Subject: 20 t battery rail transfer carts for our depots

Hello,

We buy equipment for the repair depots of a regional rail network. Next year we open a framework tender for about 100 battery rail transfer carts a year. They carry bogies and transformers of up to 20 t between halls.

The loads stand on four feet, at least 150 mm square and 1 m apart, with up to 6 t on each, inside 1.4 m along the track and 1.8 m across. Their centre of mass can lie 100 mm to one side, and up to 300 mm from the cart's middle along the track. We accept a cart with 25 t standing on it. The deck may be 650 mm over the rail, the whole cart 2.4 m long, 2.2 m wide and 1.6 m high.

The track has 1,435 mm gauge and 24 kg/m rails with a 51 mm head, standing 5 mm above the floor. The flangeways are 50 mm wide and 30 mm deep, and slopes reach 0.5%. Only wheels may come within 20 mm of the rail's top. We need 15 to 25 m/min, an emergency stop within 0.5 m, and no damage from a full-speed hit on the end stops, which we build to your drawing. A charge must give 4 h of level travel with full load. Our chargers supply 48 V and 30 A. The halls are dusty, at 5 to 40 °C.

One person walks beside the cart and drives it. A failed control station mustn't strand a load, and a dead cart must be towable with someone able to stop it. The emergency stop follows EN ISO 13850, and no single electrical fault may disable it. Our 3.2 t crane must lift the empty cart by M20 hoist rings. Depots must be able to change wheels without machining.

Price and upkeep count equally; we expect a solid middle-priced cart. Bidders in this trade usually have machining, welding, sheet metal and painting in house, and suppliers for castings, forgings, gears, rubber, plastics and electrics.

Regards,
Depot equipment purchasing

---

## Loads on wheels, rail and motor

I take the cart at 2.7 t, so 22.7 t rolls. The free deck will be 1,575 mm long, and a 1.4 m load placed at its end has its centre 300 mm from the cart's middle.

- **Worst wheel:** 196 kN × (0.5 + 300/1,340) × (0.5 + 100/1,486) + 6.6 kN = 87 kN. With 25 t it is 107 kN, standing.
- **Pull:** 223 kN × (1.5% rolling and flange rub, assumed, + 0.5% slope) = 4.5 kN.
- **End-stop hit:** ½ × 22,700 kg × (0.34 m/s)² = 1.3 kJ, plus about 0.25 kJ in the motor's rotor.

## Where the battery, the drive and the wheels go

| Choice | Alternative | Why it loses |
|---|---|---|
| Battery and electrics in a cabinet on the deck | Under the deck | Even with the deck at 650 mm, 200 mm cross beams leave 410 mm above the 20 mm rail clearance; a cell with its tray, posts and links needs 429 mm. Between the beams, the deck's ribs would split the battery into small groups |
| One motor; a cross shaft joins two driven wheels | A motor at each wheel | Two motors, brakes and controllers to buy and keep in step |
| Reducer on the axle | Chain to the axle | On a 200 mm sprocket, peak torque pulls 21 kN in an open chain that needs tensioning |
| Wheel bearings in bolted boxes, set by shims | Housings bored in the frame | A 2 m weldment must go on a large boring mill, and a wheel comes out only by pulling its axle |

The cabinet costs 420 mm of deck. A 2,000 × 2,000 mm deck still leaves the required area.

## A frame for 6 t feet

Two box girders with 12 mm webs stand over the rails. Four 200 × 75 mm channels join them, and three rows of 10 mm ribs divide the 20 mm deck into panels of about 318 × 390 mm.

- Foot at mid-beam: 58.9 kN × 1.27 m / 4 = 18.7 kN m; on 199 cm³, 94 MPa.
- Foot at mid-rib: 58.9 kN × 0.39 m / 4 = 5.7 kN m; on the rib alone, 37.5 cm³, 153 MPa. With 25 t it is 191 MPa, against 235 MPa yield.
- Foot at the deck's end, mid-skirt: 50.7 kN × 1.27 m / 4 = 16.1 kN m; on the skirt with 150 mm of deck, 82 cm³, 197 MPa. With 25 t it is 246 MPa, over yield: the end skirts must be deeper.
- Each web keeps only 175 mm of height over the windows for the bearing boxes' nuts. A foot 233 mm beyond gives 13.7 kN m, or 112 MPa in two webs; right over one web, up to 224 MPa, or 280 MPa with 25 t. They are S355.

## Wheels that can be set after welding

A 350 mm tread puts the axle 175 mm over the rail. The motor's 250 mm flange, on the same level, then clears the rail by 50 mm; a 250 mm wheel would leave nothing. If 40 mm of the rail head carries, contact pressure is about 670 MPa, so the wheel is quenched and tempered 42CrMo4.

Two spherical roller bearings, 65 × 120 × 31 mm, carry 43.5 kN each. Life is (198/43.5)^(10/3) = 156 million turns, without side thrust. The 70 mm axle between them takes 43.5 kN × 0.103 m = 4.5 kN m, or 133 MPa; fatigue at its keyseat must be worked out.

Each angle-shaped box presses upward and sideways on a bent corner plate, so the weight passes through faces, not bolts. Packs of 0 to 6 mm set height and skew. Openings of 28 mm for M20 let a box move 3 mm either way.

## From 1,500 rpm to a walking pace

Three helical stages, 89:20, 81:18 and 69:17, give 81.3:1. The cart runs at 1,500 / 81.3 × π × 0.35 m = 20.3 m/min.

| At the driven axle | Needed | Available |
|---|---|---|
| Steady pull on the slope | 4.5 kN | 14 N m × 81.3 × 0.91 / 0.175 m = 5.9 kN |
| Start in 2 s, with the rotor | about 9 kN | 11.8 kN at twice rated current |
| Grip, load at the far end, friction 0.15 | 8.4 kN | 10.1 kN |
| Cross shaft's gear couplings | 2,070 N m | 2,240 N m |

The 55 mm shafts see 63 MPa in torsion at that peak, keyseats not counted; these and the keys need their own sums. The reducer's shafts lie in one row, which puts the motor 317 mm from the axle; motor body and coupling need 173 mm. A lug 440 mm from the axle reacts through rubber bushes: 2,070 / 0.44 = 4.7 kN.

A spring-applied 23 N m brake on the motor holds 23 × 81.3 / 0.175 = 10.7 kN. Normal stops are electric. A spring-return handle, 1 m over the rail, lifts the brake by a Bowden cable for towing.

A tug hitches to an eye at each end, a 20 mm plate welded to the middle deck rib and the end skirt. On the skirt's face it would stand out past the pressed-in buffers, so its hole lies under the skirt. The tug may pull on after both brakes are set: the motor's holds 10.7 kN, one on an idle wheel at most 87 kN × 0.3 = 26 kN before the wheel slides, and rolling and slope add 4.5 kN. That makes 41 kN; an eye for the motor's brake alone would be 26 kN short.

- Eye at the skirt's foot: 41 kN × 0.045 m = 1.8 kN m; on 27 cm³, 68 MPa.
- Rib with 300 mm of deck: 41 kN × 0.193 m = 7.9 kN m; on 82 cm³, 96 MPa.
- The 26 mm hole takes a 4.75 t shackle.

## How the main families are made at 100 carts a year

| Pieces | Material | Process, and what it asks |
|---|---|---|
| Deck, skirts, ribs, gussets, towing eyes | S235, 10 and 20 mm | Laser cut, welded; corners sniped where welds run through |
| Girder webs and flanges | S355, 12 mm | Laser cut, welded |
| Corner plates | S235, 12 mm | Cut and bent, inside radius 50 mm |
| Cross beams | S235 | Sawn channel |
| Wheels | 42CrMo4 | Sand cast, milled, hardened, ground; open pockets, no core |
| Bearing boxes | Ductile iron | Sand cast, milled, bore ground; 2° draft |
| Caps, reducer housing, motor adapter | Cast iron | Sand cast, machined |
| Axles, hollow shaft | 42CrMo4 | Turned, ground |
| Cross shaft, rigid couplings | C45 | Turned, ground |
| Gears, pinion shafts | 16MnCr5 | Turned, hobbed, case-hardened, ground seats |
| Box shims | DC01 | Laser cut, blackened |
| Cabinet | DC01, 2 mm; door frame S235, 4 mm | Laser cut, bent, welded, powder coated |
| Battery rack | S235 | Laser cut, bent, welded |

Bought: motor, brake, bearings, seals, flexible coupling halves, buffers, cells, switchgear, radio and pendant.

## Four hours from 48 V

Level travel needs 3.3 kN × 0.34 m/s = 1.13 kW. Through the gears and a motor of 83% efficiency that is 31 A, and the controls take about 2 A. Twenty-four 2 V cells of 210 Ah, drained by 80%, give 168 / 33 = 5 h.

## Cables clear of the cross shaft

Power runs in 25 mm² cable through fuse, isolator, two contactors, controller and overload relay. Motor cables and frame loom drop through two 50 mm deck holes and are tied to welded eyes, which keep them off the turning shaft. A pipe under the beams takes wires to the other end. With the brake's release cable unhooked, keyed plugs let the cabinet come off.

## Assembly and wheel changes

Frame and wheel units are built apart. The driven wheelset, with reducer and cross shaft, enters from below, then the idle units; shims line them up. The battery rack is bolted down and filled, and the cabinet is lowered over it. Cells later slide out one by one through a door opening without a sill.

To change a wheel, the depot jacks the cart, frees two fixings per box and swaps the unit. Driven units must also be unbolted from the cross shaft, and one brings the reducer with it, which is slower.

## Check against the brief

| Target | Verdict |
|---|---|
| 20 t, 6 t feet, 25 t trial | Worked beams, ribs and webs hold; end skirts fail the 25 t trial on paper and must be deeper; deck panels and welds to be tested |
| Area 1.4 × 1.8 m | Met: 1.575 × 2.0 m |
| Deck 650 mm over rail | Met: 550 mm |
| 2.4 × 2.2 × 1.6 m | Met: 2.17 m over buffers, 2.0 m, 1.375 m |
| Track and flangeway | Met: flange 22 mm thick, 20 mm deep |
| 20 mm over the rail | Met when new: 25 mm, 22 mm with no top shims; tread wear must be made up with shims |
| 15 to 25 m/min, 0.5% slope | Met on paper: 20.3 m/min; rolling resistance to be tested |
| Stop in 0.5 m | About 0.2 m with brake delay; to be tested |
| End-stop hit | Two buffers take 2.45 kJ against 1.55 kJ, or 2.4 kJ if the motor keeps pushing at its peak, which leaves no margin: larger buffers must be chosen, then tested. Your end-stop drawing is yet to be made, with faces 410 mm over the rail, 1,488 mm apart |
| 4 h; 48 V, 30 A charger | 5 h estimated with new, warm cells; to be tested at 5 °C and worked out for aged ones. Charger met: 48 V, 30 A on a 40 A fuse |
| Dust, 5 to 40 °C | Dust missed: the motor is IP44 and the switchgear's vents are open slots; an IP54 motor and vent filters are needed. Heat and cold to be tested |
| Spare control station | Met: the wired pendant takes over from the radio. A fault in the pendant's stop circuit would block both, so each cart comes with a bridging plug, kept with the cabinet's keys. Once the faulty pendant is unplugged and off the cart, the plug closes both stop channels in its place, and the radio drives; the other stops stay live |
| Towing | Met while the gears are whole: each end has an eye for 41 kN, and the brake can be released and set by hand; hand force to be tested |
| EN ISO 13850, single fault | Two-channel stop circuit; to be assessed |
| 3.2 t crane, M20 rings | Met on weight, at the estimated 2.7 t, if spreader and slings stay under 0.5 t; short slings would touch the cabinet, so a spreader is needed |
| Wheel change | Met by swapping units |
| Middle price, upkeep | Not costed; both must be before we bid |

Two more needs are missed, and both are dangers that must go. Nothing detects a person on the track, so the driver must watch and hold a button; each end needs a safety laser scanner that stops travel toward a person or obstacle in time and leaves the way back free, though dust may cause false stops. Its height, its field for the measured stopping distance and its stop path for each direction are to be worked out. The only brake acts through the gears, and a broken one would let the load roll; an idle wheel needs its own spring-applied brake, also lifted by the towing handle, with its torque, its mounting and its share of the release cable still to be worked out.

Trade-offs I accept: an empty cart's driven wheels slide in an emergency stop, about 0.08 m at friction 0.15. The reducer is our own, with patterns and gears to pay for; a bought unit should be priced against it.

The model below has no scanners, second brake, deeper end skirts, larger buffers or dust protection yet; release waits for all five.

design.py (build123d, millimetres) builds the pieces and their assembly, and ends with product, the parts list, where each made piece names the folder of its shop programs. Its other words: bodies: what moves as one, the first standing still; joins: how the copies of a body hold; joints: a tree, each at 0 in the pose drawn; after: joints that move first; holds_by: the pair that keeps a setting, or hand, or load; flexible: thin and springy; stops: copies that meet at the end of a range; couples: gears, screws, belts and cables; rolls: how it runs on the floor; cables: drawn only; order: each copy with the way it comes from, and how far; show: about six seconds of the product at work; along: threaded on before the wire is fixed; carries: the load of its use; yearly: how many are made in a year; spec: the ratings, loads, sizes and flows of such a product; drives: what moves each axis; tools: tool points with their payload; tolerances: datums, sizes and fits that matter, by piece. Part 1 of 5:

FILE: design.py
"""Battery rail transfer cart for 20 t. x runs along the track toward the cabinet, y across it; the flange tips stand on z = 0."""

import math

from build123d import *


# ---- Wheels and track
GAUGE, FLANGE_PLAY = 1435, 7.5  # between the heads of 24 kg/m rails
TREAD_D, TREAD_W = 350, 90
FLANGE_D, FLANGE_T = 390, 22  # one flange, on the inside
WHEEL_W = TREAD_W + FLANGE_T
WHEEL_X, WHEEL_Y, AXLE_Z = 670, GAUGE / 2 - FLANGE_PLAY - FLANGE_T + WHEEL_W / 2, FLANGE_D / 2
RIM_BORE, HUB_D, HUB_L, WHEEL_SEAT = 260, 120, 120, 70
WHEEL_WEB = (10, -31)  # its two faces from the middle, toward the flange so that the mould needs no core
WHEEL_CHAMFER, WHEEL_ROOT_R = 3, 5
FLANGE_TAPER, FLANGE_TIP_R = 10, 8  # degrees off square, and the round that leads it past a rail joint
DRAFT = 2  # degrees, on all sand castings

# ---- Deck and frame
DECK_L, DECK_W, DECK_T, DECK_TOP = 2000, 2000, 20, 570
UNDER_DECK = DECK_TOP - DECK_T
PLATE, WEB_T = 10, 12  # the frame's two plate thicknesses
SKIRT_FOOT, SKIRT_INSET = 395, 5
SKIRT_Y = DECK_W / 2 - SKIRT_INSET - PLATE  # inner face
PLATE_BREAK, SHEET_BREAK, CAST_BREAK = 0.5, 0.3, 0.5  # at 45 degrees, on the cut edges that a hand meets: frame, cabinet, milled castings
GIRDER_X = 965  # half the webs' length
BOX_OFFSET = 103  # from a wheel's middle to its bearing boxes and webs
WEB_YS = (WHEEL_Y - BOX_OFFSET, WHEEL_Y + BOX_OFFSET)
WEB_INSIDE, WEB_OUTSIDE = WEB_YS[0] - WEB_T / 2, WEB_YS[1] + WEB_T / 2
GIRDER_FOOT, HEEL_FOOT, HEEL_CHAMFER = 135, 45, 25
BELLY_X = 430  # half the bottom flange's length
SEAT = 100  # from the axle to both seats of a bearing box
# A pack of shims on each seat sets the wheel's height and skew on the welded frame. Four of these leaves at most give any pack from 0 to 6
# within 0.25, and from 1 up within 0.2. Assembly starts with the first pair on the top seats and the second on the side seats
SHIM_LEAVES, SHIM_L, SHIM_END = (2.5, 0.5, 1.8, 1.2), 120, 30
SHIM_T = sum(SHIM_LEAVES[:2])
CORNER_IN = SEAT + SHIM_T
CORNER_W, CORNER_R = 80, 50
CORNER_OUT = CORNER_IN + WEB_T
CORNER_TOP, CORNER_BACK = AXLE_Z + CORNER_OUT, WHEEL_X - CORNER_OUT
GIRDER_IN, GIRDER_OUT = WEB_YS[0] - CORNER_W / 2, WEB_YS[1] + CORNER_W / 2
STUD_OUT, BOLT_DOWN, M20_CLEAR = 52, 105, 22  # the bearing box's stud and bolt, from the axle
BOX_SET = 3  # their openings let each box be set this far either way in height, along the track and across it
BOX_WASHER, BOX_BOLT_L = (21, 50, 6), 75  # DIN 6340, which bridges the opening; the bolt passes its nut on the thickest pack
WINDOW_W, TOP_WINDOW_H, SIDE_WINDOW_L = 60, 65, 50
GUSSET_XS, SNIPE = (670, 770), 15  # a snipe lets the weld along the deck run through
RIB_ZS = (GIRDER_FOOT + 2, 208)
RIB_YS = ((WEB_OUTSIDE + GIRDER_OUT) / 2, (WEB_INSIDE + GIRDER_IN) / 2)  # the inner ribs take the flange's side thrust off the inner web
END_PLATE_LIP = 7
DIAPHRAGM_XS = (200, BELLY_X - PLATE / 2)
WELL_X, WELL_FOOT = 590, 410  # the short diaphragm over each wheel
BEAM_H, BEAM_W, BEAM_WALL, BEAM_XS = 200, 75, 11, (195, 585)  # channels, by their backs
BEAM_FOOT = UNDER_DECK - BEAM_H
DECK_RIB_H, DECK_RIB_YS = 150, (-318, 0, 318)
LIFT_D, LIFT_X, LIFT_Y = 20, 900, 920  # M20 in the deck's corners for swivel hoist rings of 2.5 t (EN 1677-1), shut by flush plugs
BUFFER_D, BUFFER_L, BUFFER_Z, M16_CLEAR = 125, 100, 430, 17.5  # a pair takes 2.45 kJ; the loaded cart with its rotor brings 1.55 kJ
CONDUIT_D, CONDUIT_WALL, CONDUIT_L, CONDUIT_X, CONDUIT_Y = 33.7, 4, 1250, -700, -450
DECK_HOLE_D, DUCT_X, DUCT_YS = 50, 620, (-CONDUIT_Y, CONDUIT_Y)  # cable ways under the cabinet

# ---- Wheel units
BOX_W, BOX_R, BOX_FOOT_T, BOX_TOP_L, BOX_SIDE_L, BOX_HEEL = 60, 80, 30, 85, 135, 40
CAP_PCD, CAP_ANGLE, CAP_R, CAP_LOBE_R, CAP_T = 150, 315, 74, 13, 10
BOX_LOBE_R, BOX_TAP = 15, 20
STUD_DEPTH, STUD_L, STUD_THREAD, STUD_TAP = 30, 45, 37, 35  # GB/T 899 M20 x 45
WHEEL_BEARING = (65, 120, 31)  # spherical roller bearing 22213: bore, outside, width
CAP_SPIGOT_D, CAP_SPIGOT_L, CAP_BORE = 119.9, 14.3, 100  # leaves the outer ring 0.4 of play
BIG_SEAL, AXLE_SEAL, INPUT_SEAL = (80, 100, 10), (60, 80, 8), (45, 62, 8)  # DIN 3760
SEAL_LIP = 2  # the cap's wall behind a seal
WHEEL_SEAL_AT = CAP_T - SEAL_LIP - BIG_SEAL[2]  # its lip points out of the box: it keeps dirt out, and spent grease lifts it
BEARING_AT = BOX_OFFSET - WHEEL_BEARING[2] / 2  # inner face, from the wheel's middle
# Each bearing is pressed home, and the gap to its circlip, 0.6 to 1.6, is then filled with DIN 988 rings to within 0.1
SHIM_RING, SHIM_RING_PLAY, CLIP_PLAY = (65, 85, 1), 0.1, 0.05
HUB_BAND, GROOVE_BAND = 0.2, 0.1  # on the hub's length as quenched, and from the collar to each groove's far wall
CLIP_AT, CLIP_T, CLIP_GROOVE = BEARING_AT + WHEEL_BEARING[2] + SHIM_RING[2], 2.5, (62, 2.65)  # DIN 471 for 65
GROOVE_END = CLIP_AT + CLIP_T + CLIP_PLAY
AXLE_END = 127
PRESS, SMALL_PRESS, M5_FIT, K5_FIT = 0.06, 0.04, 0.02, 0.01  # wheels and gears on their seats, large and small; bearings on theirs
LINE_BORE, LINE_D = 55, 54.95  # keyed sliding seats of reducer and couplings; the output gear closes its shaft by 0.03
M10_CLEAR, M12_CLEAR, M8_CLEAR, M6_CLEAR, M5_CLEAR = 11, 13.5, 9, 6.6, 5.5
PITCH = {3: 0.5, 4: 0.7, 5: 0.8, 6: 1, 8: 1.25, 10: 1.5, 12: 1.75, 16: 2, 20: 2.5}
TAP_DRILL = {5: 4.2, 8: 6.8, 10: 8.5, 12: 10.2, 20: 17.5}
# DIN 6885 keys: width, height, length, depth in the shaft, depth in the hub
WHEEL_KEY, REDUCER_KEY, COUPLING_KEY = (20, 12, 100, 7.5, 4.9), (16, 10, 140, 6, 4.3), (16, 10, 80, 6, 4.3)
KEY_R = 0.5  # in the corners of keyseats and keyways
OUTPUT_KEY, THIRD_KEY, SHORT_KEY, MOTOR_KEY = (22, 14, 45, 9, 5.4), (12, 8, 28, 5, 3.3), (8, 7, 18, 4, 3.3), (8, 7, 40, 4, 3.3)

# ---- Reducer: z runs along its shafts from the case's back toward the motor
REDUCER_Y = 500
HELIX, BACKLASH = 12, 0.15
# module, teeth, hand, middle, face width
OUTPUT_GEAR, THIRD_PINION = (3, 69, 1, 107, 50), (3, 17, -1, 107, 56)
THIRD_GEAR, SECOND_PINION = (2, 81, -1, 58, 32), (2, 18, 1, 58, 36)
SECOND_GEAR, INPUT_PINION = (1.5, 89, 1, 95, 22), (1.5, 20, -1, 95, 26)
STAGES = ((OUTPUT_GEAR, THIRD_PINION), (THIRD_GEAR, SECOND_PINION), (SECOND_GEAR, INPUT_PINION))
RATIO = math.prod(wheel[1] / pinion[1] for wheel, pinion in STAGES)  # 81.3


def pitch_d(gear):
    return gear[0] * gear[1] / math.cos(math.radians(HELIX))


def tip_d(gear):
    return pitch_d(gear) + 2 * gear[0]


def faces_of(gear):
    return gear[3] - gear[4] / 2, gear[3] + gear[4] / 2


CENTRES = [(pitch_d(wheel) + pitch_d(pinion)) / 2 for wheel, pinion in STAGES]
SHAFT_XS = [-sum(CENTRES[:k]) for k in range(4)]  # output, third, second, input
HALF_H, FLOOR_AT, FLOOR_T, BOSS_TOP, CASE_WALL = 88, 18, 10, 36, 8  # each half, from its outer face
REDUCER_H, FRONT_AT = 2 * HALF_H, 2 * HALF_H - BOSS_TOP
ROOM_RS, BOSS_RS, OUTER_BOSS_R, INPUT_BOSS_R, SPINE_W = (114, 62), (78, 52, 38, 36), 74, 62, 50
RIM_T, RIM_OUT, EAR_OUT, EAR_R, CASE_ROOT_R = 20, 3, 10, 12, 2.5
SIDE_ANGLE = 90 + math.degrees(math.asin((ROOM_RS[0] - ROOM_RS[1]) / -SHAFT_XS[3]))
CASE_SCREWS = [(0, 0)] + [(t, s * a) for t, a in ((0, 55), (0.35, SIDE_ANGLE), (0.68, SIDE_ANGLE), (1, 130)) for s in (1, -1)]  # share of the way to the input, angle
CASE_DOWELS, DOWEL_D, DOWEL_L, DOWEL_PLAY = [(0, 28), (0.52, SIDE_ANGLE)], 8, 30, 0.05  # pressed into the case, free in the cover
PLUGS, PLUG_D, PLUG_PAD_R, PLUG_AT = [(-58, 84), (-184, 54), (-58, -84)], 16, 15, 14  # vent, filler and drain, in both halves
LEVEL_PLUG = (95, 0)  # in the cover: 3 l of ISO VG 220 stand 7 under the shafts, over the lowest ball of every bearing and the input seal's lip
OUTPUT_BEARING, THIRD_BEARING, SECOND_BEARING = (80, 125, 22), (35, 80, 21), (25, 52, 15)  # 6016, 6307, 6205
TAIL_BEARING, INPUT_BEARING, END_PLAY = (20, 47, 14), (45, 75, 16), 0.5  # 6204, 6009; five lengths within 0.05 each leave 0.25 of the end play
STACK_BAND = 0.05
OUTPUT_SEAT, THIRD_SEAT, SECOND_SEAT, HOLLOW_PROUD = 85, 40, 28, 3
BUSH = (20, 50, 50, 56, 32)  # rubber bush: bore, outside, outer and inner length, inner sleeve; 1.5 MPa at rated torque, 2.9 at peak
LUG_X, LUG_W, LUG_R, LUG_BOSS_R = -440, 68, 44, 39
ARM_L, ARM_W, BRACKET_W, BUSH_PRESS = 100, 60, 70, 0.06
TORQUE_X, TORQUE_Y = WHEEL_X + LUG_X, REDUCER_Y - HALF_H + BUSH[2] / 2
ADAPTER_T, ADAPTER_PCD, ADAPTER_SINK = 28, 100, 16
WEEP_D, WEEP_PCD = 5, 170  # oil that passes a worn input seal runs out here, and not into the motor
MOTOR_FLANGE, MOTOR_PCD, MOTOR_SPIGOT, MOTOR_FLANGE_T = 250, 215, 180, 14  # IEC FF215
MOTOR_SHAFT, MOTOR_SHAFT_L, MOTOR_D, MOTOR_L, MOTOR_AT = 28, 60, 170, 330, REDUCER_H + ADAPTER_T
MOTOR_BOX = (110, 236)  # the terminal box's outer face and its middle along the motor
SOCKET_DEPTH, INPUT_END, SOCKET_KEYWAY, SOCKET_RELIEF = 55, 196, 48, 35  # the keyway runs out into a groove
BRAKE_D, BRAKE_L, BRAKE_PCD, BRAKE_BORE, BRAKE_DISC, BRAKE_PLATE, BRAKE_GAP = 148, 54.9, 132, 25, 10, 8, 0.3
BRAKE_SWITCH, BRAKE_SWITCH_AT = (14, 30, 20), 140  # it closes when the plate has lifted; degrees round the body
MOTOR_NM, MOTOR_RPM, EFFICIENCY = 14, 1500, 0.91

# ---- Hand release of the brake: a handle on the cabinet's far side draws its lever by a Bowden cable, and springs back when let go.
# It is held with about 60 N by someone who walks upright beside the track
RELEASE_AT, RELEASE_RISE, RELEASE_SWING = 38, 14, 10  # along the brake; degrees
YOKE_R, YOKE_T, YOKE_W, YOKE_PIN, YOKE_NECK = 79, 5, 16, 8, 115
LEVER_D, LEVER_L, LEVER_THREAD = 12, 290, 18
RING_NUT = (30, 54, 53, 11)  # DIN 582 M12: the eye's bore and the collar, the eye's outside, height, thread
PULL_STROKE, PULL_ROD, PULL_SLIDER, PULL_GRIP = 70, 8, (12, 10), (20, 90)  # the slider ends the stroke, so that no hand can bend the lever
PULL_D, PULL_NECK, PULL_OUT, PULL_END = 20, 35, 60, 5  # the barrel: its thread, its length behind and before the wall, its end wall
SHEATH_D, SHEATH_R, WIRE_D = 7, 70, 2.5
ADJUSTER_L, ADJUSTER_OUT, ANCHOR_Y, ANCHOR_W = 60, 20, 100, 60  # M10; it takes up the wheel unit's setting and the linings' wear

# ---- Cross shaft and couplings
# Each driven axle ends in a rigid flange. The cross shaft floats between them on two gear couplings, each of which takes 1.5 degrees and 6 mm either way
HUB_OD, COUPLING_L, COUPLING_D, COUPLING_T, COUPLING_PCD, COUPLING_BOLTS = 90, 100, 175, 20, 140, 6
REGISTER_D, REGISTER_L, REGISTER_PLAY, COUPLING_SEAT = 100, 2, 0.1, 88  # the flange's spigot centres the gear sleeve
GEAR_HUB_D, GEAR_HUB_L, GEAR_HUB_GAP, GEAR_SLEEVE_D, GEAR_SLEEVE_L, GEAR_MESH = 80, 90, 8, 112, 72, (92, 30, 50)  # the teeth: diameter, from, to
HOLLOW_END_Y = REDUCER_Y - REDUCER_H - HOLLOW_PROUD
COUPLING_YS = (HOLLOW_END_Y - COUPLING_L, -365)  # the joint faces
CROSS_L = COUPLING_YS[0] - COUPLING_YS[1] - 2 * GEAR_HUB_GAP
LONG_END_Y = HOLLOW_END_Y - COUPLING_SEAT

# Turned steps: diameter, from, to. An axle's z points outboard from the wheel's middle
WHEEL_END = [(WHEEL_BEARING[0] + M5_FIT, -AXLE_END, -BEARING_AT), (BIG_SEAL[0], -BEARING_AT, -HUB_L / 2), (WHEEL_SEAT + PRESS, -HUB_L / 2, HUB_L / 2 - 1), (WHEEL_BEARING[0] + M5_FIT, HUB_L / 2 - 1, AXLE_END)]
LONG_SHOULDER, SHORT_SHOULDER = REDUCER_Y + HOLLOW_PROUD - WHEEL_Y, COUPLING_L - COUPLING_YS[1] - WHEEL_Y
LONG_AXLE = [(LINE_D, LONG_END_Y - WHEEL_Y, LONG_SHOULDER), (AXLE_SEAL[0], LONG_SHOULDER, -AXLE_END)] + WHEEL_END
SHORT_AXLE = [(LINE_D, SHORT_SHOULDER - COUPLING_SEAT, SHORT_SHOULDER), (AXLE_SEAL[0], SHORT_SHOULDER, -AXLE_END)] + WHEEL_END
CROSS_SHAFT = [(LINE_BORE + SMALL_PRESS, 0, GEAR_HUB_L), (AXLE_SEAL[0], GEAR_HUB_L, CROSS_L - GEAR_HUB_L), (LINE_BORE + SMALL_PRESS, CROSS_L - GEAR_HUB_L, CROSS_L)]
CLIP_GROOVES = [(CLIP_GROOVE[0], GROOVE_END - CLIP_GROOVE[1], GROOVE_END), (CLIP_GROOVE[0], -GROOVE_END, CLIP_GROOVE[1] - GROOVE_END)]
HOLLOW_SHAFT = [(OUTPUT_BEARING[0] + M5_FIT, -HOLLOW_PROUD, faces_of(OUTPUT_GEAR)[0] + 1), (OUTPUT_SEAT + PRESS, faces_of(OUTPUT_GEAR)[0] + 1, faces_of(OUTPUT_GEAR)[1]),
                (93, faces_of(OUTPUT_GEAR)[1], FRONT_AT), (OUTPUT_BEARING[0] + M5_FIT, FRONT_AT, REDUCER_H + HOLLOW_PROUD)]
THIRD_SHAFT = [(THIRD_BEARING[0] + M5_FIT, BOSS_TOP - THIRD_BEARING[2], faces_of(THIRD_GEAR)[0] + 1), (THIRD_SEAT + SMALL_PRESS, faces_of(THIRD_GEAR)[0] + 1, faces_of(THIRD_GEAR)[1]),
               (44, faces_of(THIRD_GEAR)[1], FRONT_AT), (THIRD_BEARING[0] + M5_FIT, FRONT_AT, FRONT_AT + THIRD_BEARING[2])]
SECOND_SHAFT = [(SECOND_BEARING[0] + K5_FIT, BOSS_TOP - SECOND_BEARING[2], BOSS_TOP), (31.5, BOSS_TOP, faces_of(SECOND_GEAR)[0]),
                (SECOND_SEAT + SMALL_PRESS, faces_of(SECOND_GEAR)[0], faces_of(SECOND_GEAR)[1] - 1), (SECOND_BEARING[0] + K5_FIT, faces_of(SECOND_GEAR)[1] - 1, FRONT_AT + SECOND_BEARING[2])]
INPUT_SHAFT = [(TAIL_BEARING[0] + K5_FIT, BOSS_TOP - TAIL_BEARING[2], BOSS_TOP), (26, BOSS_TOP, FRONT_AT - 7), (52, FRONT_AT - 7, FRONT_AT), (INPUT_BEARING[0] + M5_FIT, FRONT_AT, INPUT_END)]
# Keyseats: key, shaft diameter, middle
WHEEL_KEYSEAT = (WHEEL_KEY, WHEEL_SEAT, 0)
LONG_KEYSEATS = [WHEEL_KEYSEAT, (REDUCER_KEY, LINE_BORE, REDUCER_Y - HALF_H - WHEEL_Y), (COUPLING_KEY, LINE_BORE, (LONG_END_Y + HOLLOW_END_Y) / 2 - WHEEL_Y)]
SHORT_KEYSEATS = [WHEEL_KEYSEAT, (COUPLING_KEY, LINE_BORE, SHORT_SHOULDER - COUPLING_SEAT / 2)]
CROSS_KEYSEATS = [(COUPLING_KEY, LINE_BORE, z) for z in (GEAR_HUB_L / 2, CROSS_L - GEAR_HUB_L / 2)]
OUTPUT_KEYSEAT, THIRD_KEYSEAT, SECOND_KEYSEAT = (OUTPUT_KEY, OUTPUT_SEAT, OUTPUT_GEAR[3] + 0.5), (THIRD_KEY, THIRD_SEAT, THIRD_GEAR[3] + 0.5), (SHORT_KEY, SECOND_SEAT, SECOND_GEAR[3] - 0.5)
MOTOR_KEYSEATS = [(MOTOR_KEY, MOTOR_SHAFT, -33), (SHORT_KEY, BRAKE_BORE, MOTOR_L + 13)]
# Spacer rings: bore, outside, length
AXLE_SPACER = (WHEEL_BEARING[0] + 0.1, BIG_SEAL[0], BEARING_AT - HUB_L / 2)
OUTPUT_SPACER = (OUTPUT_BEARING[0] + 0.2, 90, faces_of(OUTPUT_GEAR)[0] - BOSS_TOP)
THIRD_SPACER = (THIRD_BEARING[0] + 0.2, 48, faces_of(THIRD_GEAR)[0] - BOSS_TOP)
SECOND_SPACER = (SECOND_BEARING[0] + 0.2, 33, FRONT_AT - faces_of(SECOND_GEAR)[1])

# ---- Cabinet: its pieces are drawn from the middle of the tall wall's foot
CAB_X, CAB_L, CAB_W, CAB_H, CAB_FLAT = 575, 420, 1080, 825, 105
SHEET, BEND_R = 2, 2
CAB_LOW = CAB_H - (CAB_L - CAB_FLAT)  # the desk slopes at 45 degrees
FRONT_H, FRAME_T, FOOT_W, FOOT_XS, FOOT_Y = 495, 4, 44, (50, 210, 370), 520
OPENING_W, OPENING_H = 1000, 465  # without a sill: the cells slide out one by one, and a ring spanner passes over their bolts
DOOR_W, DOOR_H, DOOR_RETURN, DOOR_GAP, DOOR_FOOT = 511, OPENING_H + 12, 15, 1, 5
DOOR_FACE, DOOR_EDGE = CAB_L + DOOR_GAP + DOOR_RETURN, 513
VENT_L, VENT_W, VENT_PITCH = 120, 6, 16
LOCK_Y, LOCK_Z, LOCK_D, LOCK_FLAT, LOCK_L = 60, OPENING_H - 27, 19, 16, 20
HINGE_D, HINGE_L, HINGE_FIN, HINGE_PIN, HINGE_LIFT, HINGE_ZS = 16, 100, 12, 10, 36, (85, 385)  # the fin reaches from the axis to the weld
DESK_L, DESK_W, HATCH_L, HATCH_W, GASKET_T, GASKET_FITTED = 380, 960, 320, 900, 2, 1.6
DESK_SCREWS = [(s, y) for s in (-175, 175) for y in (-465, -155, 155, 465)]
DESK_PINS, DESK_PIN_D, DESK_PIN_L = [(-175, y) for y in (-310, 310)], 6, 16  # the desk hangs on them while its screws are out
CLINCH_HOLE, BUTTON_HOLE, BIG_HOLE = 8.75, 22.5, 52.5
DESK_ROW, DESK_YS = -60, (-390, -130, 0, 130)  # stop, charge, speed, key; travel is worked from beside the track, by radio or pendant
SHELF_Z, SHELF_FLANGE = FRONT_H - 5, 16  # welded all round, it keeps the battery's gas from the switchgear
SHELF_SOCKETS, SHELF_GLAND_Y = [(325, 475), (215, 475), (285, -475)], -505  # sealed: battery, motor and frame loom; the receiver's cable
SOCKET_BACK, SOCKET_NECK, PLUG_L = 30, 25, 90
GAS_VENTS = [((210, SHELF_Z - 65), 2, 8), ((80, CAB_H - 65), 1, 3)]  # in the far side, at the top of each room: charging gas and heat leave here
RECEIVER, RECEIVER_X, RECEIVER_Z = (90, 185, 75), 128, 250
RECEIVER_SCREWS, RECEIVER_GLAND = (102, -50), -18  # above its middle; beside it
GLAND_AT, GLAND_HOLE = (168, 88), 20.5
ISOLATOR_AT, SOCKET_AT, PENDANT_SOCKET_AT, HOOK_AT, PULL_AT = (140, 680), (235, 625), (140, 555), (55, 640), (365, 440)  # on the far side
PENDANT, PENDANT_EYE, PENDANT_PITCH = (76, 250, 58), (20, 6), 55  # the eye's hole and thickness; from button to button
HOOK_D, HOOK_L, HOOK_RISE, HOOK_R = 6, 25, 45, 10

# ---- Battery and switchgear
CELL, CELL_COUNT, POST_OUT, POST_H = (198, 65, 402), 12, 50, 15  # 3 PzV 210 to IEC 60254-2, series L
BATTERY_X, TRAY_T, TRAY_R, TRAY_H, TRAY_PLAY, TRAY_LAND = 785, 3, 3, 300, 1, 8
TRAY_IN = (2 * CELL[0] + 2 * TRAY_PLAY, CELL_COUNT * CELL[1] + 2 * TRAY_PLAY)
TRAY_TAB, TRAY_BOLT = 40, (110, 425)
# The tray stays bolted to the deck. Two bars close its front; with them off, the cells (15.5 kg each) are unlinked and changed by hand, front row first
TRAY_FLANGE, BAR_W, BAR_T, BAR_PITCH, BAR_HOLE, BAR_SLOT = 45, 80, 8, 180, 25, 4  # the screws lie BAR_HOLE beyond the ends' inner faces
TRAY_MID = (TRAY_H + TRAY_T) / 2
POST_TOP = DECK_TOP + TRAY_T + CELL[2] + POST_H
LINK_W, LINK_T = 28, 9  # the insulated eye of a link
END_CELL_Y = (CELL_COUNT - 1) * CELL[1] / 2
PLUS_X, MINUS_X = BATTERY_X - CELL[0] / 2 - POST_OUT, BATTERY_X + CELL[0] / 2 - POST_OUT
PANEL_X, PANEL_L, PANEL_W, PANEL_T, PANEL_LIFT = 770, 240, 860, 3, 10
PANEL_TOP = DECK_TOP + SHELF_Z + SHEET + PANEL_LIFT + PANEL_T
PANEL_POSTS = [(x, y) for x in (-105, 105) for y in (-415, 0, 415)]
# place on the panel, and the screw holes from there
FUSE, CONTACTOR = ((-64, 360), [(0, -52), (0, 52)]), ((40, 218), [(-36, 0), (36, 0)])
CHARGE_FUSE, CONTROL_FUSE, LINE_CONTACTOR = ((78, 345), FUSE[1]), ((102, 218), [(0, -32), (0, 32)]), ((-54, 218), CONTACTOR[1])
CONTROLLER, CONVERTER = ((5, 35), [(x, y) for x in (-67, 67) for y in (-102, 102)]), ((75, -200), [(0, -56), (0, 56)])
OVERLOAD, RESISTOR, MOUNTING_RAIL = ((20, 350), [(18, -48), (-18, 48)]), ((-95, 97), [(0, -75), (0, 75)]), ((-40, -120), [(0, -29), (0, 29)])
TOP_HAT, TOP_HAT_L, RAIL_HOOK = (35, 27, 7.5, 1), 75, 0.6  # EN 60715 TH35: width, trough, height, wall; how far a foot hooks under it
SAFETY_RELAY, RAIL_STOP = (99, 22.5, 114), (50, 9.5, 35)  # across the rail, along it, high
BOARD_AT, BOARD, BOARD_INSET, STANDOFF_L, STANDOFF_D = (-35, -285), (240, 100, 1.6), 5, 9, 4.2
BOARD_HOLES = [(x * (BOARD[0] / 2 - BOARD_INSET), y * (BOARD[1] / 2 - BOARD_INSET)) for x in (-1, 0, 1) for y in (-1, 1)]
TERMINAL_Y, TERMINAL_H, LOOP_Y = 42, 9, 440
TERMINALS = {"supply": (-98, -1), "desk": (-42, -1), "contactor": (28, -1), "controller": (83, -1),
             "frame": (-82, 1), "radio": (-30, 1), "pendant": (30, 1), "safety": (83, 1)}  # x on the board, edge

# ---- Fittings under the ends
END_X = GIRDER_X + PLATE  # inner face of the end skirts
FITTING_T, ALARM_Y, ALARM_Z, ALARM_REACH, ALARM_IN, ALARM_W, ALARM_LEG = 4, -220, 400, 100, 55, 80, 70
SWITCH_Y, SWITCH_Z, SWITCH_HOLES, SWITCH_SLOT, SWITCH_PLATE, SWITCH_T = 150, 260, 15, 40, (70, 250), 6
EYE_D, EYE_W, EYE_L, EYE_R, EYE_Z = 6, 60, 85, 12, 430  # round-bar eyes that the cables are tied to
MOTOR_EYE_Z, SWITCH_EYE_X = BEAM_FOOT + 10, 830  # the eyes that keep the motor's and the limit switch's cables off the cross shaft
STOP_Y, STOP_Z, STOP_RECESS, STOP_PLATE = CONDUIT_Y, 475, 70, 100
TOW_T, TOW_L, TOW_H, TOW_EDGE, TOW_HOLE, TOW_Z = 20, 90, 180, 30, 26, 350  # for a 4.75 t shackle, which passes under the end skirt; 41 kN at most

UP = (Align.CENTER, Align.CENTER, Align.MIN)
DOWN = (Align.CENTER, Align.CENTER, Align.MAX)


# ---------------------------------------------------------------- shapes that several pieces share


def polar(r, degrees):
    return r * math.cos(math.radians(degrees)), r * math.sin(math.radians(degrees))


def corners_of(sketch):
    """The vertices at which a sketch's outline turns sharply."""
    edges = sketch.faces()[0].outer_wire().order_edges()
    turns = [a @ 1 for a, b in zip(edges, edges[1:] + edges[:1]) if (a % 1).get_angle(b % 0) > 5]
    return [v for v in sketch.vertices() if any((Vector(v) - p).length < 0.01 for p in turns)]


def half_section(points):
    """The sketch that a round piece is revolved from: corners as (radius, z)."""
    with BuildSketch(Plane.XZ) as section:
        Polygon(*points, align=None)
    return section.sketch


def shaft_outline(steps, lead=1.0):
    """Corners (radius, z) of a stepped shaft, with a lead-in on each step that a part slides over."""
    points = []
    for k, (d, low, high) in enumerate(steps):
        below = d - steps[k - 1][0] if k else d
        above = d - steps[k + 1][0] if k + 1 < len(steps) else d
        for rise, z, way in ((below, low, 1), (above, high, -1)):
            c = min(lead if rise == d else lead / 2, rise / 4)
            points += [(d / 2 - c, z), (d / 2, z + way * c)][::way] if rise > 0 else [(d / 2, z)]
    return points


def bore_outline(d, low, high, lead=1.0):
    """Corners (radius, z) of a through bore with a lead-in at both ends, from the top down."""
    return [(d / 2 + lead, high), (d / 2, high - lead), (d / 2, low + lead), (d / 2 + lead, low)]


def solid_shaft(steps):
    return half_section([(0, steps[0][1]), *shaft_outline(steps), (0, steps[-1][2])])


def ring(bore, d, low, high, lead=0.5):
    return half_section(shaft_outline([(d, low, high)], lead) + bore_outline(bore, low, high, lead))


def keyseat(key, d, z):
    """The room of a key in a shaft along z, open toward +x."""
    with BuildPart() as room:
        with BuildSketch(Plane(origin=(d / 2 - key[3], 0, z), x_dir=(0, 0, 1), z_dir=(1, 0, 0))):
            SlotOverall(key[2], key[0])
        extrude(amount=key[3] + 1)
        fillet(room.faces().sort_by(Axis.X)[0].edges(), KEY_R)
    return room.part


def keyway(key, d, low, high):
    """The room of a key in a hub, toward +x."""
    with BuildPart() as room:
        with BuildSketch(Plane.XY.offset(low)):
            RectangleRounded(d / 2 + key[4], key[0], KEY_R, align=(Align.MIN, Align.CENTER))
        extrude(amount=high - low)
    return room.part


def tapped(d, depth):
    """The room of a blind thread down from z = 0, with the drilled hole and its point below."""
    r, drilled = TAP_DRILL[d] / 2, depth + 2 * PITCH[d]
    with BuildPart() as room:
        revolve(half_section([(0, 0), (0, -drilled - r * math.tan(math.radians(20))), (r, -drilled), (r, -depth), (d / 2, -depth), (d / 2, 0)]), Axis.Z)
    return room.part


def teeth(gear):
    """Helical involute teeth, 20 degrees; at mid-width one tooth points along +x."""
    module, count, hand, _, width = gear
    r, tip = pitch_d(gear) / 2, tip_d(gear) / 2
    pressure = math.atan(math.tan(math.radians(20)) / math.cos(math.radians(HELIX)))
    base, root = r * math.cos(pressure), r - 1.25 * module
    twist = math.degrees(hand * width * math.tan(math.radians(HELIX)) / r)

    def half_tooth(radius):
        roll = math.acos(min(1, base / radius))
        return math.degrees((math.pi * r / count - BACKLASH) / (2 * r) + math.tan(pressure) - pressure - math.tan(roll) + roll)

    start = max(base, root + 0.3 * module)
    flank = [(root, half_tooth(root) + math.degrees(0.15 * module / root))] + [(q := start + (tip - start) * t, half_tooth(q)) for t in (0, 0.2, 0.45, 0.7, 1)]
    with BuildSketch() as section:
        with BuildLine():
            for k in range(count):
                middle, step = 360 * k / count - twist / 2, 360 / count
                Spline(*[polar(q, middle - a) for q, a in flank])
                ThreePointArc(polar(tip, middle - flank[-1][1]), polar(tip, middle), polar(tip, middle + flank[-1][1]))
                Spline(*[polar(q, middle + a) for q, a in flank[::-1]])
                ThreePointArc(polar(root, middle + flank[0][1]), polar(root, middle + step / 2), polar(root, middle + step - flank[0][1]))
        make_face()
    return Pos(0, 0, faces_of(gear)[0]) * Solid.extrude_linear_with_rotation(section.sketch.face(), (0, 0, 0), (0, 0, width), twist)


def folded(path, t, r, plane):
    """Section of a bent sheet. path: the corners of its outside, turning right at each."""
    ways = [(Vector(b) - Vector(a)).normalized() for a, b in zip(path, path[1:])]
    normals = [Vector(w.Y, -w.X) for w in ways]
    inside = [Vector(p) + (a + b) * (t / (1 + a.dot(b))) for p, a, b in zip(path, normals[:1] + normals, normals + normals[-1:])]
    with BuildSketch(plane) as section:
        Polygon(*inside, *path[::-1], align=None)
        for corners, radius in ((inside, r), (path, r + t)):
            fillet([section.vertices().sort_by_distance(Vector(corner))[0] for corner in corners[1:-1]], radius)
    return section.sketch


def outlines(part):
    """The outer wires of the lowest and the highest face."""
    faces = part.faces().sort_by(Axis.Z)
    return ShapeList([faces[0].outer_wire(), faces[-1].outer_wire()])


def channel(w, h, wall):
    with BuildSketch() as section:
        Rectangle(w, h, align=(Align.CENTER, Align.MIN))
        with Locations((0, wall)):
            Rectangle(w - 2 * wall, h, align=(Align.CENTER, Align.MIN), mode=Mode.SUBTRACT)
    return section.sketch


# ---------------------------------------------------------------- frame: flat plates, drawn on z = 0


CABINET_BOLTS = [(CAB_X + x, s * FOOT_Y) for x in FOOT_XS for s in (1, -1)]
TRAY_BOLTS = [(BATTERY_X + TRAY_BOLT[0], s * TRAY_BOLT[1]) for s in (1, -1)]
LIFT_POINTS = [(sx * LIFT_X, sy * LIFT_Y) for sx in (1, -1) for sy in (1, -1)]


def make_deck_plate():
    with BuildPart() as deck:
        with BuildSketch():
            RectangleRounded(DECK_L, DECK_W, SKIRT_INSET)
            with Locations(*[(DUCT_X, y) for y in DUCT_YS]):
                Circle(DECK_HOLE_D / 2, mode=Mode.SUBTRACT)
        extrude(amount=DECK_T)
        chamfer(outlines(deck).edges(), PLATE_BREAK)
        with Locations(*CABINET_BOLTS):
            Hole(M12_CLEAR / 2)
        with Locations(*TRAY_BOLTS):
            Hole(6)  # M12
        with Locations(*LIFT_POINTS):
            Hole(LIFT_D / 2)
    return deck.part


def make_side_skirt():
    with BuildPart() as skirt:
        Box(DECK_L - 2 * SKIRT_INSET, UNDER_DECK - SKIRT_FOOT, PLATE, align=(Align.CENTER, Align.MIN, Align.MIN))
        chamfer(outlines(skirt).edges() - skirt.edges().group_by(Axis.Y)[-1], PLATE_BREAK)  # the top is welded
    return skirt.part


def end_skirt(recess):
    with BuildPart() as skirt:
        with BuildSketch():
            with Locations((0, SKIRT_FOOT)):
                Rectangle(2 * SKIRT_Y, UNDER_DECK - SKIRT_FOOT, align=(Align.CENTER, Align.MIN))
            with Locations((WHEEL_Y, BUFFER_Z), (-WHEEL_Y, BUFFER_Z)):
                Circle(BUFFER_D / 2 + 5)  # backs the buffer's whole foot
                Circle(M16_CLEAR / 2, mode=Mode.SUBTRACT)
            if recess:
                with Locations((STOP_Y, STOP_Z)):
                    Circle(STOP_RECESS / 2, mode=Mode.SUBTRACT)  # guards the stop button
        extrude(amount=PLATE)
        chamfer(outlines(skirt).edges().filter_by_position(Axis.Y, 0, SKIRT_FOOT + 1), PLATE_BREAK)  # the top and the ends are welded
        if recess:
            chamfer(skirt.edges().filter_by(GeomType.CIRCLE).filter_by(lambda edge: math.isclose(edge.radius, STOP_RECESS / 2)), PLATE_BREAK)
    return skirt.part


def make_drive_end_skirt():
    return end_skirt(False)


def make_idle_end_skirt():
    return end_skirt(True)


def make_girder_web():
    stud, bolt, half = WHEEL_X + STUD_OUT, AXLE_Z - BOLT_DOWN, WINDOW_W / 2
    with BuildPart() as web:
        with BuildSketch() as side:
            Polygon((0, UNDER_DECK), (0, GIRDER_FOOT + WEB_T), (BELLY_X, GIRDER_FOOT + WEB_T), (BELLY_X, HEEL_FOOT + HEEL_CHAMFER), (BELLY_X + HEEL_CHAMFER, HEEL_FOOT),
                    (CORNER_BACK, HEEL_FOOT), (CORNER_BACK, CORNER_TOP), (GIRDER_X, CORNER_TOP), (GIRDER_X, UNDER_DECK), align=None)
            fillet(side.vertices().sort_by_distance((CORNER_BACK, CORNER_TOP, 0))[0], CORNER_R + WEB_T)
            with Locations((stud, CORNER_TOP)):  # windows for the bearing box's nuts
                RectangleRounded(WINDOW_W, 2 * TOP_WINDOW_H, half / 3, mode=Mode.SUBTRACT)
            with Locations((CORNER_BACK, bolt)):
                RectangleRounded(2 * SIDE_WINDOW_L, WINDOW_W, half / 5, mode=Mode.SUBTRACT)
            mirror(about=Plane.YZ)
        extrude(amount=WEB_T)
        heels = outlines(web).edges().filter_by_position(Axis.Y, 0, GIRDER_FOOT).filter_by_position(Axis.X, 1 - CORNER_BACK, CORNER_BACK - 1)
        top_windows = outlines(web).edges().filter_by(lambda edge: abs(abs(edge.center().X) - stud) < half + 1)
        chamfer(heels + top_windows, PLATE_BREAK)  # the other edges are welded
    return web.part


def make_girder_flange():
    with BuildPart() as flange:
        Box(2 * BELLY_X, GIRDER_OUT - GIRDER_IN, WEB_T, align=UP)
        chamfer(flange.edges().filter_by(Axis.X), PLATE_BREAK)
    return flange.part


def diaphragm(foot):
    half = BOX_OFFSET - WEB_T / 2
    with BuildPart() as plate:
        with BuildSketch() as outline:
            with Locations((0, foot)):
                Rectangle(2 * half, UNDER_DECK - foot, align=(Align.CENTER, Align.MIN))
            chamfer(outline.vertices(), SNIPE)  # the snipes also vent the box
        extrude(amount=PLATE)
    return plate.part


def make_diaphragm():
    return diaphragm(GIRDER_FOOT + WEB_T)


def make_well_diaphragm():
    return diaphragm(WELL_FOOT)


CORNER_PATH = [(-CORNER_OUT, HEEL_FOOT - AXLE_Z), (-CORNER_OUT, CORNER_OUT), (GIRDER_X - WHEEL_X, CORNER_OUT)]


def bent_corner_plate():
    """The bent seat of a bearing box, drawn about the axle."""
    with BuildPart() as plate:
        extrude(folded(CORNER_PATH, WEB_T, CORNER_R, Plane.XZ), amount=CORNER_W / 2, both=True)
        with BuildSketch(Plane(origin=(STUD_OUT, 0, CORNER_IN)), Plane(origin=(-CORNER_IN, 0, -BOLT_DOWN), x_dir=(0, 0, 1), z_dir=(-1, 0, 0))):
            RectangleRounded(M20_CLEAR + 2 * BOX_SET, M20_CLEAR + 2 * BOX_SET, M20_CLEAR / 2)
        extrude(amount=WEB_T, mode=Mode.SUBTRACT)
    return plate.part


def make_corner_plate():
    with BuildPart() as plate:
        add(bent_corner_plate())
        faces = plate.faces()
        cut = ShapeList([faces.sort_by(Axis.Y)[0], faces.sort_by(Axis.Y)[-1], faces.sort_by(Axis.X)[-1], faces.sort_by(Axis.Z)[0]])  # both sides and both ends
        chamfer(cut.edges().filter_by(lambda edge: edge.length > 2 * WEB_T), PLATE_BREAK)
    return plate.part


def shim_leaf(t):
    """Drawn about the bolt that its slot passes: it slides in from the side."""
    with BuildPart() as shim:
        with BuildSketch():
            with Locations((SHIM_END, 0)):
                RectangleRounded(SHIM_L, BOX_W, 3, align=(Align.MAX, Align.CENTER))
            with Locations((0, BOX_W / 2)):
                SlotCenterToCenter(BOX_W, M20_CLEAR, rotation=90, mode=Mode.SUBTRACT)
        extrude(amount=t)
    return shim.part


def make_box_shim():
    return shim_leaf(SHIM_LEAVES[0])


def make_fine_box_shim():
    return shim_leaf(SHIM_LEAVES[1])


def make_medium_box_shim():
    return shim_leaf(SHIM_LEAVES[2])


def make_thin_box_shim():
    return shim_leaf(SHIM_LEAVES[3])


def gusset(foot):
    with BuildPart() as plate:
        with BuildSketch() as outline:
            Polygon((WEB_OUTSIDE, foot), (GIRDER_OUT, foot), (SKIRT_Y, SKIRT_FOOT), (SKIRT_Y, UNDER_DECK), (WEB_OUTSIDE, UNDER_DECK), align=None)
            chamfer(outline.vertices().group_by(Axis.Y)[-1], SNIPE)
        extrude(amount=PLATE)
        chamfer(outlines(plate).edges().filter_by_position(Axis.X, GIRDER_OUT, SKIRT_Y).group_by(Axis.Y)[0], PLATE_BREAK)  # the slant
    return plate.part


def make_long_gusset():
    return gusset(GIRDER_FOOT + WEB_T)


def make_short_gusset():
    return gusset(CORNER_TOP)


def make_heel_rib():
    with BuildPart() as rib:
        Box(CORNER_BACK - BELLY_X, GIRDER_OUT - WEB_OUTSIDE, PLATE, align=UP)
    return rib.part


def make_girder_end_plate():
    foot = AXLE_Z + CORNER_IN - END_PLATE_LIP
    with BuildPart() as plate:
        with BuildSketch():
            Polygon((GIRDER_IN, foot), (GIRDER_OUT, foot), (SKIRT_Y, SKIRT_FOOT), (SKIRT_Y, UNDER_DECK), (GIRDER_IN, UNDER_DECK), align=None)
            with Locations((WHEEL_Y, BUFFER_Z)):
                Circle(M16_CLEAR / 2, mode=Mode.SUBTRACT)
        extrude(amount=PLATE)
        chamfer(outlines(plate).edges().filter_by_position(Axis.Y, 0, BUFFER_Z), PLATE_BREAK)  # the inner side, the foot and the slant
    return plate.part


def make_cross_beam():
    with BuildPart() as beam:
        extrude(channel(BEAM_H, BEAM_W, BEAM_WALL), amount=WEB_INSIDE, both=True)
    return beam.part


def make_deck_rib():
    with BuildPart() as rib:
        with BuildSketch() as outline:
            Rectangle(2 * BEAM_XS[0], DECK_RIB_H, align=(Align.CENTER, Align.MAX))
            chamfer(outline.vertices().group_by(Axis.Y)[-1], SNIPE)
        extrude(amount=PLATE)
        chamfer(outlines(rib).edges().group_by(Axis.Y)[0], PLATE_BREAK)
    return rib.part


def make_notched_rib():
    """Reaches into the two channels that face each other."""
    length = BEAM_XS[1] - BEAM_XS[0] - 2 * BEAM_WALL
    with BuildPart() as rib:
        with BuildSketch():
            Rectangle(length, DECK_RIB_H, align=(Align.CENTER, Align.MAX))
            with Locations((-length / 2, 0), (length / 2, 0)):
                RectangleRounded(2 * (BEAM_W - BEAM_WALL + 3), 2 * (BEAM_WALL + 3), 3, mode=Mode.SUBTRACT)
        extrude(amount=PLATE)
    return rib.part


def make_conduit():
    with BuildPart() as tube:
        Cylinder(CONDUIT_D / 2, CONDUIT_L, align=UP)
        Hole(CONDUIT_D / 2 - CONDUIT_WALL)
    return tube.part


BRACKET_YS = (-BRACKET_W / 2, BEAM_FOOT - AXLE_Z - ARM_L)


def make_torque_bracket():
    """A block that hangs under a cross beam; drawn about its bush."""
    with BuildPart() as bracket:
        with Locations((0, BRACKET_YS[0])):
            Box(BRACKET_W, BRACKET_YS[1] - BRACKET_YS[0], BUSH[2], align=(Align.CENTER, Align.MIN, Align.MIN))
        Hole(BUSH[1] / 2)
        chamfer(bracket.faces().sort_by(Axis.Z)[-1].inner_wires()[0].edges(), 1)
    return bracket.part


def make_torque_arm():
    with BuildPart() as arm:
        with BuildSketch():
            SlotCenterToCenter(ARM_L, ARM_W, rotation=90)
            with GridLocations(0, ARM_L, 1, 2):
                Circle(M20_CLEAR / 2, mode=Mode.SUBTRACT)
        extrude(amount=PLATE)
    return arm.part


ALARM_PATH = [(-ALARM_REACH, 0), (0, 0), (0, ALARM_LEG)][::-1]


def make_alarm_bracket():
    with BuildPart() as bracket:
        extrude(folded(ALARM_PATH, FITTING_T, FITTING_T, Plane.XZ), amount=ALARM_W / 2, both=True)
        with Locations((-ALARM_IN, 0)):
            Hole(GLAND_HOLE / 2)
    return bracket.part


def make_switch_bracket():
    """Drawn about the switch's screws; the slots set the roller's height."""
    with BuildPart() as bracket:
        with BuildSketch():
            with Locations((0, -SWITCH_SLOT)):
                RectangleRounded(*SWITCH_PLATE, 5, align=(Align.CENTER, Align.MIN))
            with GridLocations(2 * SWITCH_HOLES, 0, 2, 1):
                SlotOverall(SWITCH_SLOT, M5_CLEAR, rotation=90, mode=Mode.SUBTRACT)
        extrude(amount=SWITCH_T)
    return bracket.part


def make_cable_eye():
    with BuildPart() as eye:
        with BuildLine(Plane.XZ):
            FilletPolyline((-EYE_W / 2, 0), (-EYE_W / 2, EYE_L), (EYE_W / 2, EYE_L), (EYE_W / 2, 0), radius=EYE_R)
        with BuildSketch():
            with Locations((-EYE_W / 2, 0)):
                Circle(EYE_D / 2)
        sweep()
    return eye.part


LEVER_REACH = YOKE_NECK - LEVER_THREAD + LEVER_L - RING_NUT[3] + RING_NUT[2] - RING_NUT[1] / 2  # from the brake's axis to the middle of the eye
ANCHOR_X, ANCHOR_Z, _ = Vector(WHEEL_X + SHAFT_XS[3], AXLE_Z) + polar(LEVER_REACH, RELEASE_RISE)
ANCHOR_DROP = round(UNDER_DECK - ANCHOR_Z)


def make_sheath_bracket():
    """Hangs under the deck, and holds the end of the release cable's sheath; drawn about its hole."""
    with BuildPart() as bracket:
        with BuildSketch() as outline:
            with Locations((0, ANCHOR_DROP)):
                Rectangle(ANCHOR_W, ANCHOR_DROP + 2 * PLATE, align=(Align.CENTER, Align.MAX))
            fillet(outline.vertices().group_by(Axis.Y)[0], PLATE)
            Circle(M10_CLEAR / 2, mode=Mode.SUBTRACT)
        extrude(amount=PLATE)
    return bracket.part


def make_release_lever():
    """M12 at both ends."""
    with BuildPart() as lever:
        Cylinder(LEVER_D / 2, LEVER_L, align=UP)
        chamfer(lever.edges().filter_by(GeomType.CIRCLE), 1)
    return lever.part


def make_towing_eye():
    """Drawn about its hole, with the end skirt toward +x."""
    with BuildPart() as eye:
        with BuildSketch() as outline:
            with Locations((TOW_EDGE, -TOW_EDGE)):
                Rectangle(TOW_L, TOW_H, align=(Align.MAX, Align.MIN))
            chamfer(outline.vertices().group_by(Axis.Y)[0], SNIPE)
            Circle(TOW_HOLE / 2, mode=Mode.SUBTRACT)
        extrude(amount=TOW_T)
        chamfer(outlines(eye).edges().filter_by_position(Axis.Y, -TOW_EDGE - 1, 0), PLATE_BREAK)  # the foot; the rest is welded
    return eye.part


def make_stop_plate():
    with BuildPart() as plate:
        with BuildSketch():
            RectangleRounded(STOP_PLATE, STOP_PLATE, 5)
            Circle(BUTTON_HOLE / 2, mode=Mode.SUBTRACT)
        extrude(amount=FITTING_T)
    return plate.part


# ---------------------------------------------------------------- wheel units


def wheel_casting(stock=0):
    """The wheel before its bore; stock lies on the faces that are machined. The mould parts at the flange's running face."""
    slope, c = math.tan(math.radians(DRAFT)), WHEEL_CHAMFER
    rim, hub, root = WHEEL_W / 2 + stock, HUB_L / 2 + stock, FLANGE_T - WHEEL_W / 2 + stock
    tread, flange = TREAD_D / 2 + stock, FLANGE_D / 2 + stock
    upper, lower = ([(HUB_D / 2, s * hub), (HUB_D / 2 + 3 * slope * (hub - s * web), web), (RIM_BORE / 2 - 3 * slope * (rim - s * web), web), (RIM_BORE / 2, s * rim)] for s, web in zip((1, -1), WHEEL_WEB))
    if stock:
        running = [(tread, rim), (tread + slope / 2 * TREAD_W + 0.2, root), (flange + slope * (root + rim), root), (flange, -rim)]
    else:
        running = [(tread - c, rim), (tread, rim - c), (tread, root), (flange, root - (flange - tread) * math.tan(math.radians(FLANGE_TAPER))), (flange, c - rim), (flange - c, -rim)]
    with BuildPart() as wheel:
        with BuildSketch(Plane.XZ) as section:
            Polygon((0, hub), *upper, *running, *lower[::-1], (0, -hub), align=None)
            fillet([v for v in section.vertices() if round(v.Y, 2) in WHEEL_WEB and v.X < RIM_BORE / 2], 12)
            fillet(section.vertices().sort_by_distance((tread, root, 0))[0], WHEEL_ROOT_R)
            if not stock:
                fillet(section.vertices().sort_by_distance(running[3])[0], FLANGE_TIP_R)
        revolve(axis=Axis.Z)
    return wheel.part


WEB_HOLES = [polar((HUB_D + RIM_BORE) / 4, 30 + 60 * k) for k in range(6)]  # they hold it on the mill's plate


def make_wheel():
    with BuildPart() as wheel:
        add(wheel_casting())
        revolve(half_section([(0, HUB_L / 2), *bore_outline(WHEEL_SEAT, -HUB_L / 2, HUB_L / 2), (0, -HUB_L / 2)]), Axis.Z, mode=Mode.SUBTRACT)
        add(keyway(WHEEL_KEY, WHEEL_SEAT, -HUB_L / 2, HUB_L / 2), mode=Mode.SUBTRACT)
        with Locations(*WEB_HOLES):
            Hole(M8_CLEAR / 2)
    return wheel.part


def axle(steps, keyseats):
    with BuildPart() as shaft:
        revolve(solid_shaft(steps), Axis.Z)
        for d, low, high in CLIP_GROOVES:
            revolve(half_section([(d / 2, low), (d, low), (d, high), (d / 2, high)]), Axis.Z, mode=Mode.SUBTRACT)
        add([keyseat(*seat) for seat in keyseats], mode=Mode.SUBTRACT)
    return shaft.part


def make_idle_axle():
    return axle(WHEEL_END, [WHEEL_KEYSEAT])


def make_long_drive_axle():
    return axle(LONG_AXLE, LONG_KEYSEATS)


def make_short_drive_axle():
    return axle(SHORT_AXLE, SHORT_KEYSEATS)

def spacer(bore, d, length):
    with BuildPart() as sleeve:
        revolve(ring(bore, d, 0, length), Axis.Z)
    return sleeve.part


def make_axle_spacer():
    return spacer(*AXLE_SPACER)


CAP_BOLTS = [polar(CAP_PCD / 2, CAP_ANGLE + 120 * k) for k in range(3)]
NIPPLE_AT, NIPPLE_TAP, GREASE_WAY = BOX_R - 2, 8, 9  # M10 x 1, into the bearing's lubrication groove
BOLT_SEAT, SEAT_R = (BOX_FOOT_T - SEAT, 4 - BOX_R), 11  # the face under the bolt's head, where it starts, and its run-out


BOX_CLAMPS, DIMPLE_R, DIMPLE_AT = [(-8, 87), (-87, 14), (-85, -68)], 8, 23  # sunk holes that hold it on the mill's plate
DIMPLE_MOUTH = 20  # across, with its edge broken


def box_casting(stock=0):
    """The angle bearing box before its holes: x points outboard, y up. The mould parts at mid-width."""
    face, foot, lean = SEAT + stock, BOLT_SEAT[0] + 2 + stock / 2, BOX_W / 2 * math.tan(math.radians(DRAFT))
    with BuildSketch() as outline:
        Circle(BOX_R + lean)
        with Locations(*CAP_BOLTS):
            Circle(BOX_LOBE_R + lean)
        Polygon((-BOX_HEEL + stock, face + lean), (-face - lean, BOX_HEEL - stock), (-face - lean, -BOX_SIDE_L), (foot, -BOX_SIDE_L), (foot, 0), (BOX_TOP_L - 15, 0),
                (BOX_TOP_L - 15, SEAT - BOX_FOOT_T - 15), (BOX_TOP_L, SEAT - BOX_FOOT_T), (BOX_TOP_L, face + lean), align=None)
        fillet(corners_of(outline), 5)
    with BuildPart() as box:
        extrude(outline.sketch, amount=BOX_W / 2 + stock, taper=DRAFT)
        with Locations(*[(x, y, DIMPLE_AT) for x, y in BOX_CLAMPS]):
            Cone(DIMPLE_R, DIMPLE_R + 2, BOX_W / 2 + stock - DIMPLE_AT, align=UP, mode=Mode.SUBTRACT)
        fillet(box.edges().filter_by_position(Axis.Z, DIMPLE_AT - 0.1, DIMPLE_AT + 0.1).filter_by(GeomType.CIRCLE), 2.5)
        mirror(about=Plane.XY)
    return box.part


def milled_box():
    half, bore = BOX_W / 2, WHEEL_BEARING[1]
    with BuildPart() as box:
        add(box_casting(3))
        with Locations((-SEAT, SEAT)):  # both seats and both sides are milled
            Box(3 * SEAT, 3 * SEAT, BOX_W, align=(Align.MIN, Align.MAX, Align.CENTER), mode=Mode.INTERSECT)
        with BuildSketch() as seat:
            with Locations(BOLT_SEAT):
                RectangleRounded(40, 80, SEAT_R, align=(Align.MIN, Align.MAX))
        extrude(seat.sketch, amount=half, both=True, mode=Mode.SUBTRACT)
        revolve(half_section([(0, half), *bore_outline(bore, -half, half), (0, -half)]), Axis.Z, mode=Mode.SUBTRACT)
        with Locations(*[Location((x, y, s * half), (90 - 90 * s, 0, 0)) for x, y in CAP_BOLTS for s in (1, -1)]):
            add(tapped(10, BOX_TAP), mode=Mode.SUBTRACT)
        with Locations(*BOX_CLAMPS):
            Hole(M6_CLEAR / 2)
        with Locations(Location((STUD_OUT, SEAT, 0), (-90, 0, 0))):
            add(tapped(20, STUD_TAP), mode=Mode.SUBTRACT)
        with Locations(Location((-SEAT, -BOLT_DOWN, 0), (0, 90, 0))):
            Cylinder(M20_CLEAR / 2, BOX_FOOT_T + 1, align=UP, mode=Mode.SUBTRACT)
        with Locations(Location((NIPPLE_AT, 0, 0), (0, 90, 0))):
            Box(BOX_W, BOX_W, 5, align=UP, mode=Mode.SUBTRACT)  # a flat for the nipple
            Cylinder(5, NIPPLE_TAP, align=DOWN, mode=Mode.SUBTRACT)
            Cylinder(GREASE_WAY / 2, BOX_R / 2, align=DOWN, mode=Mode.SUBTRACT)
    return box.part
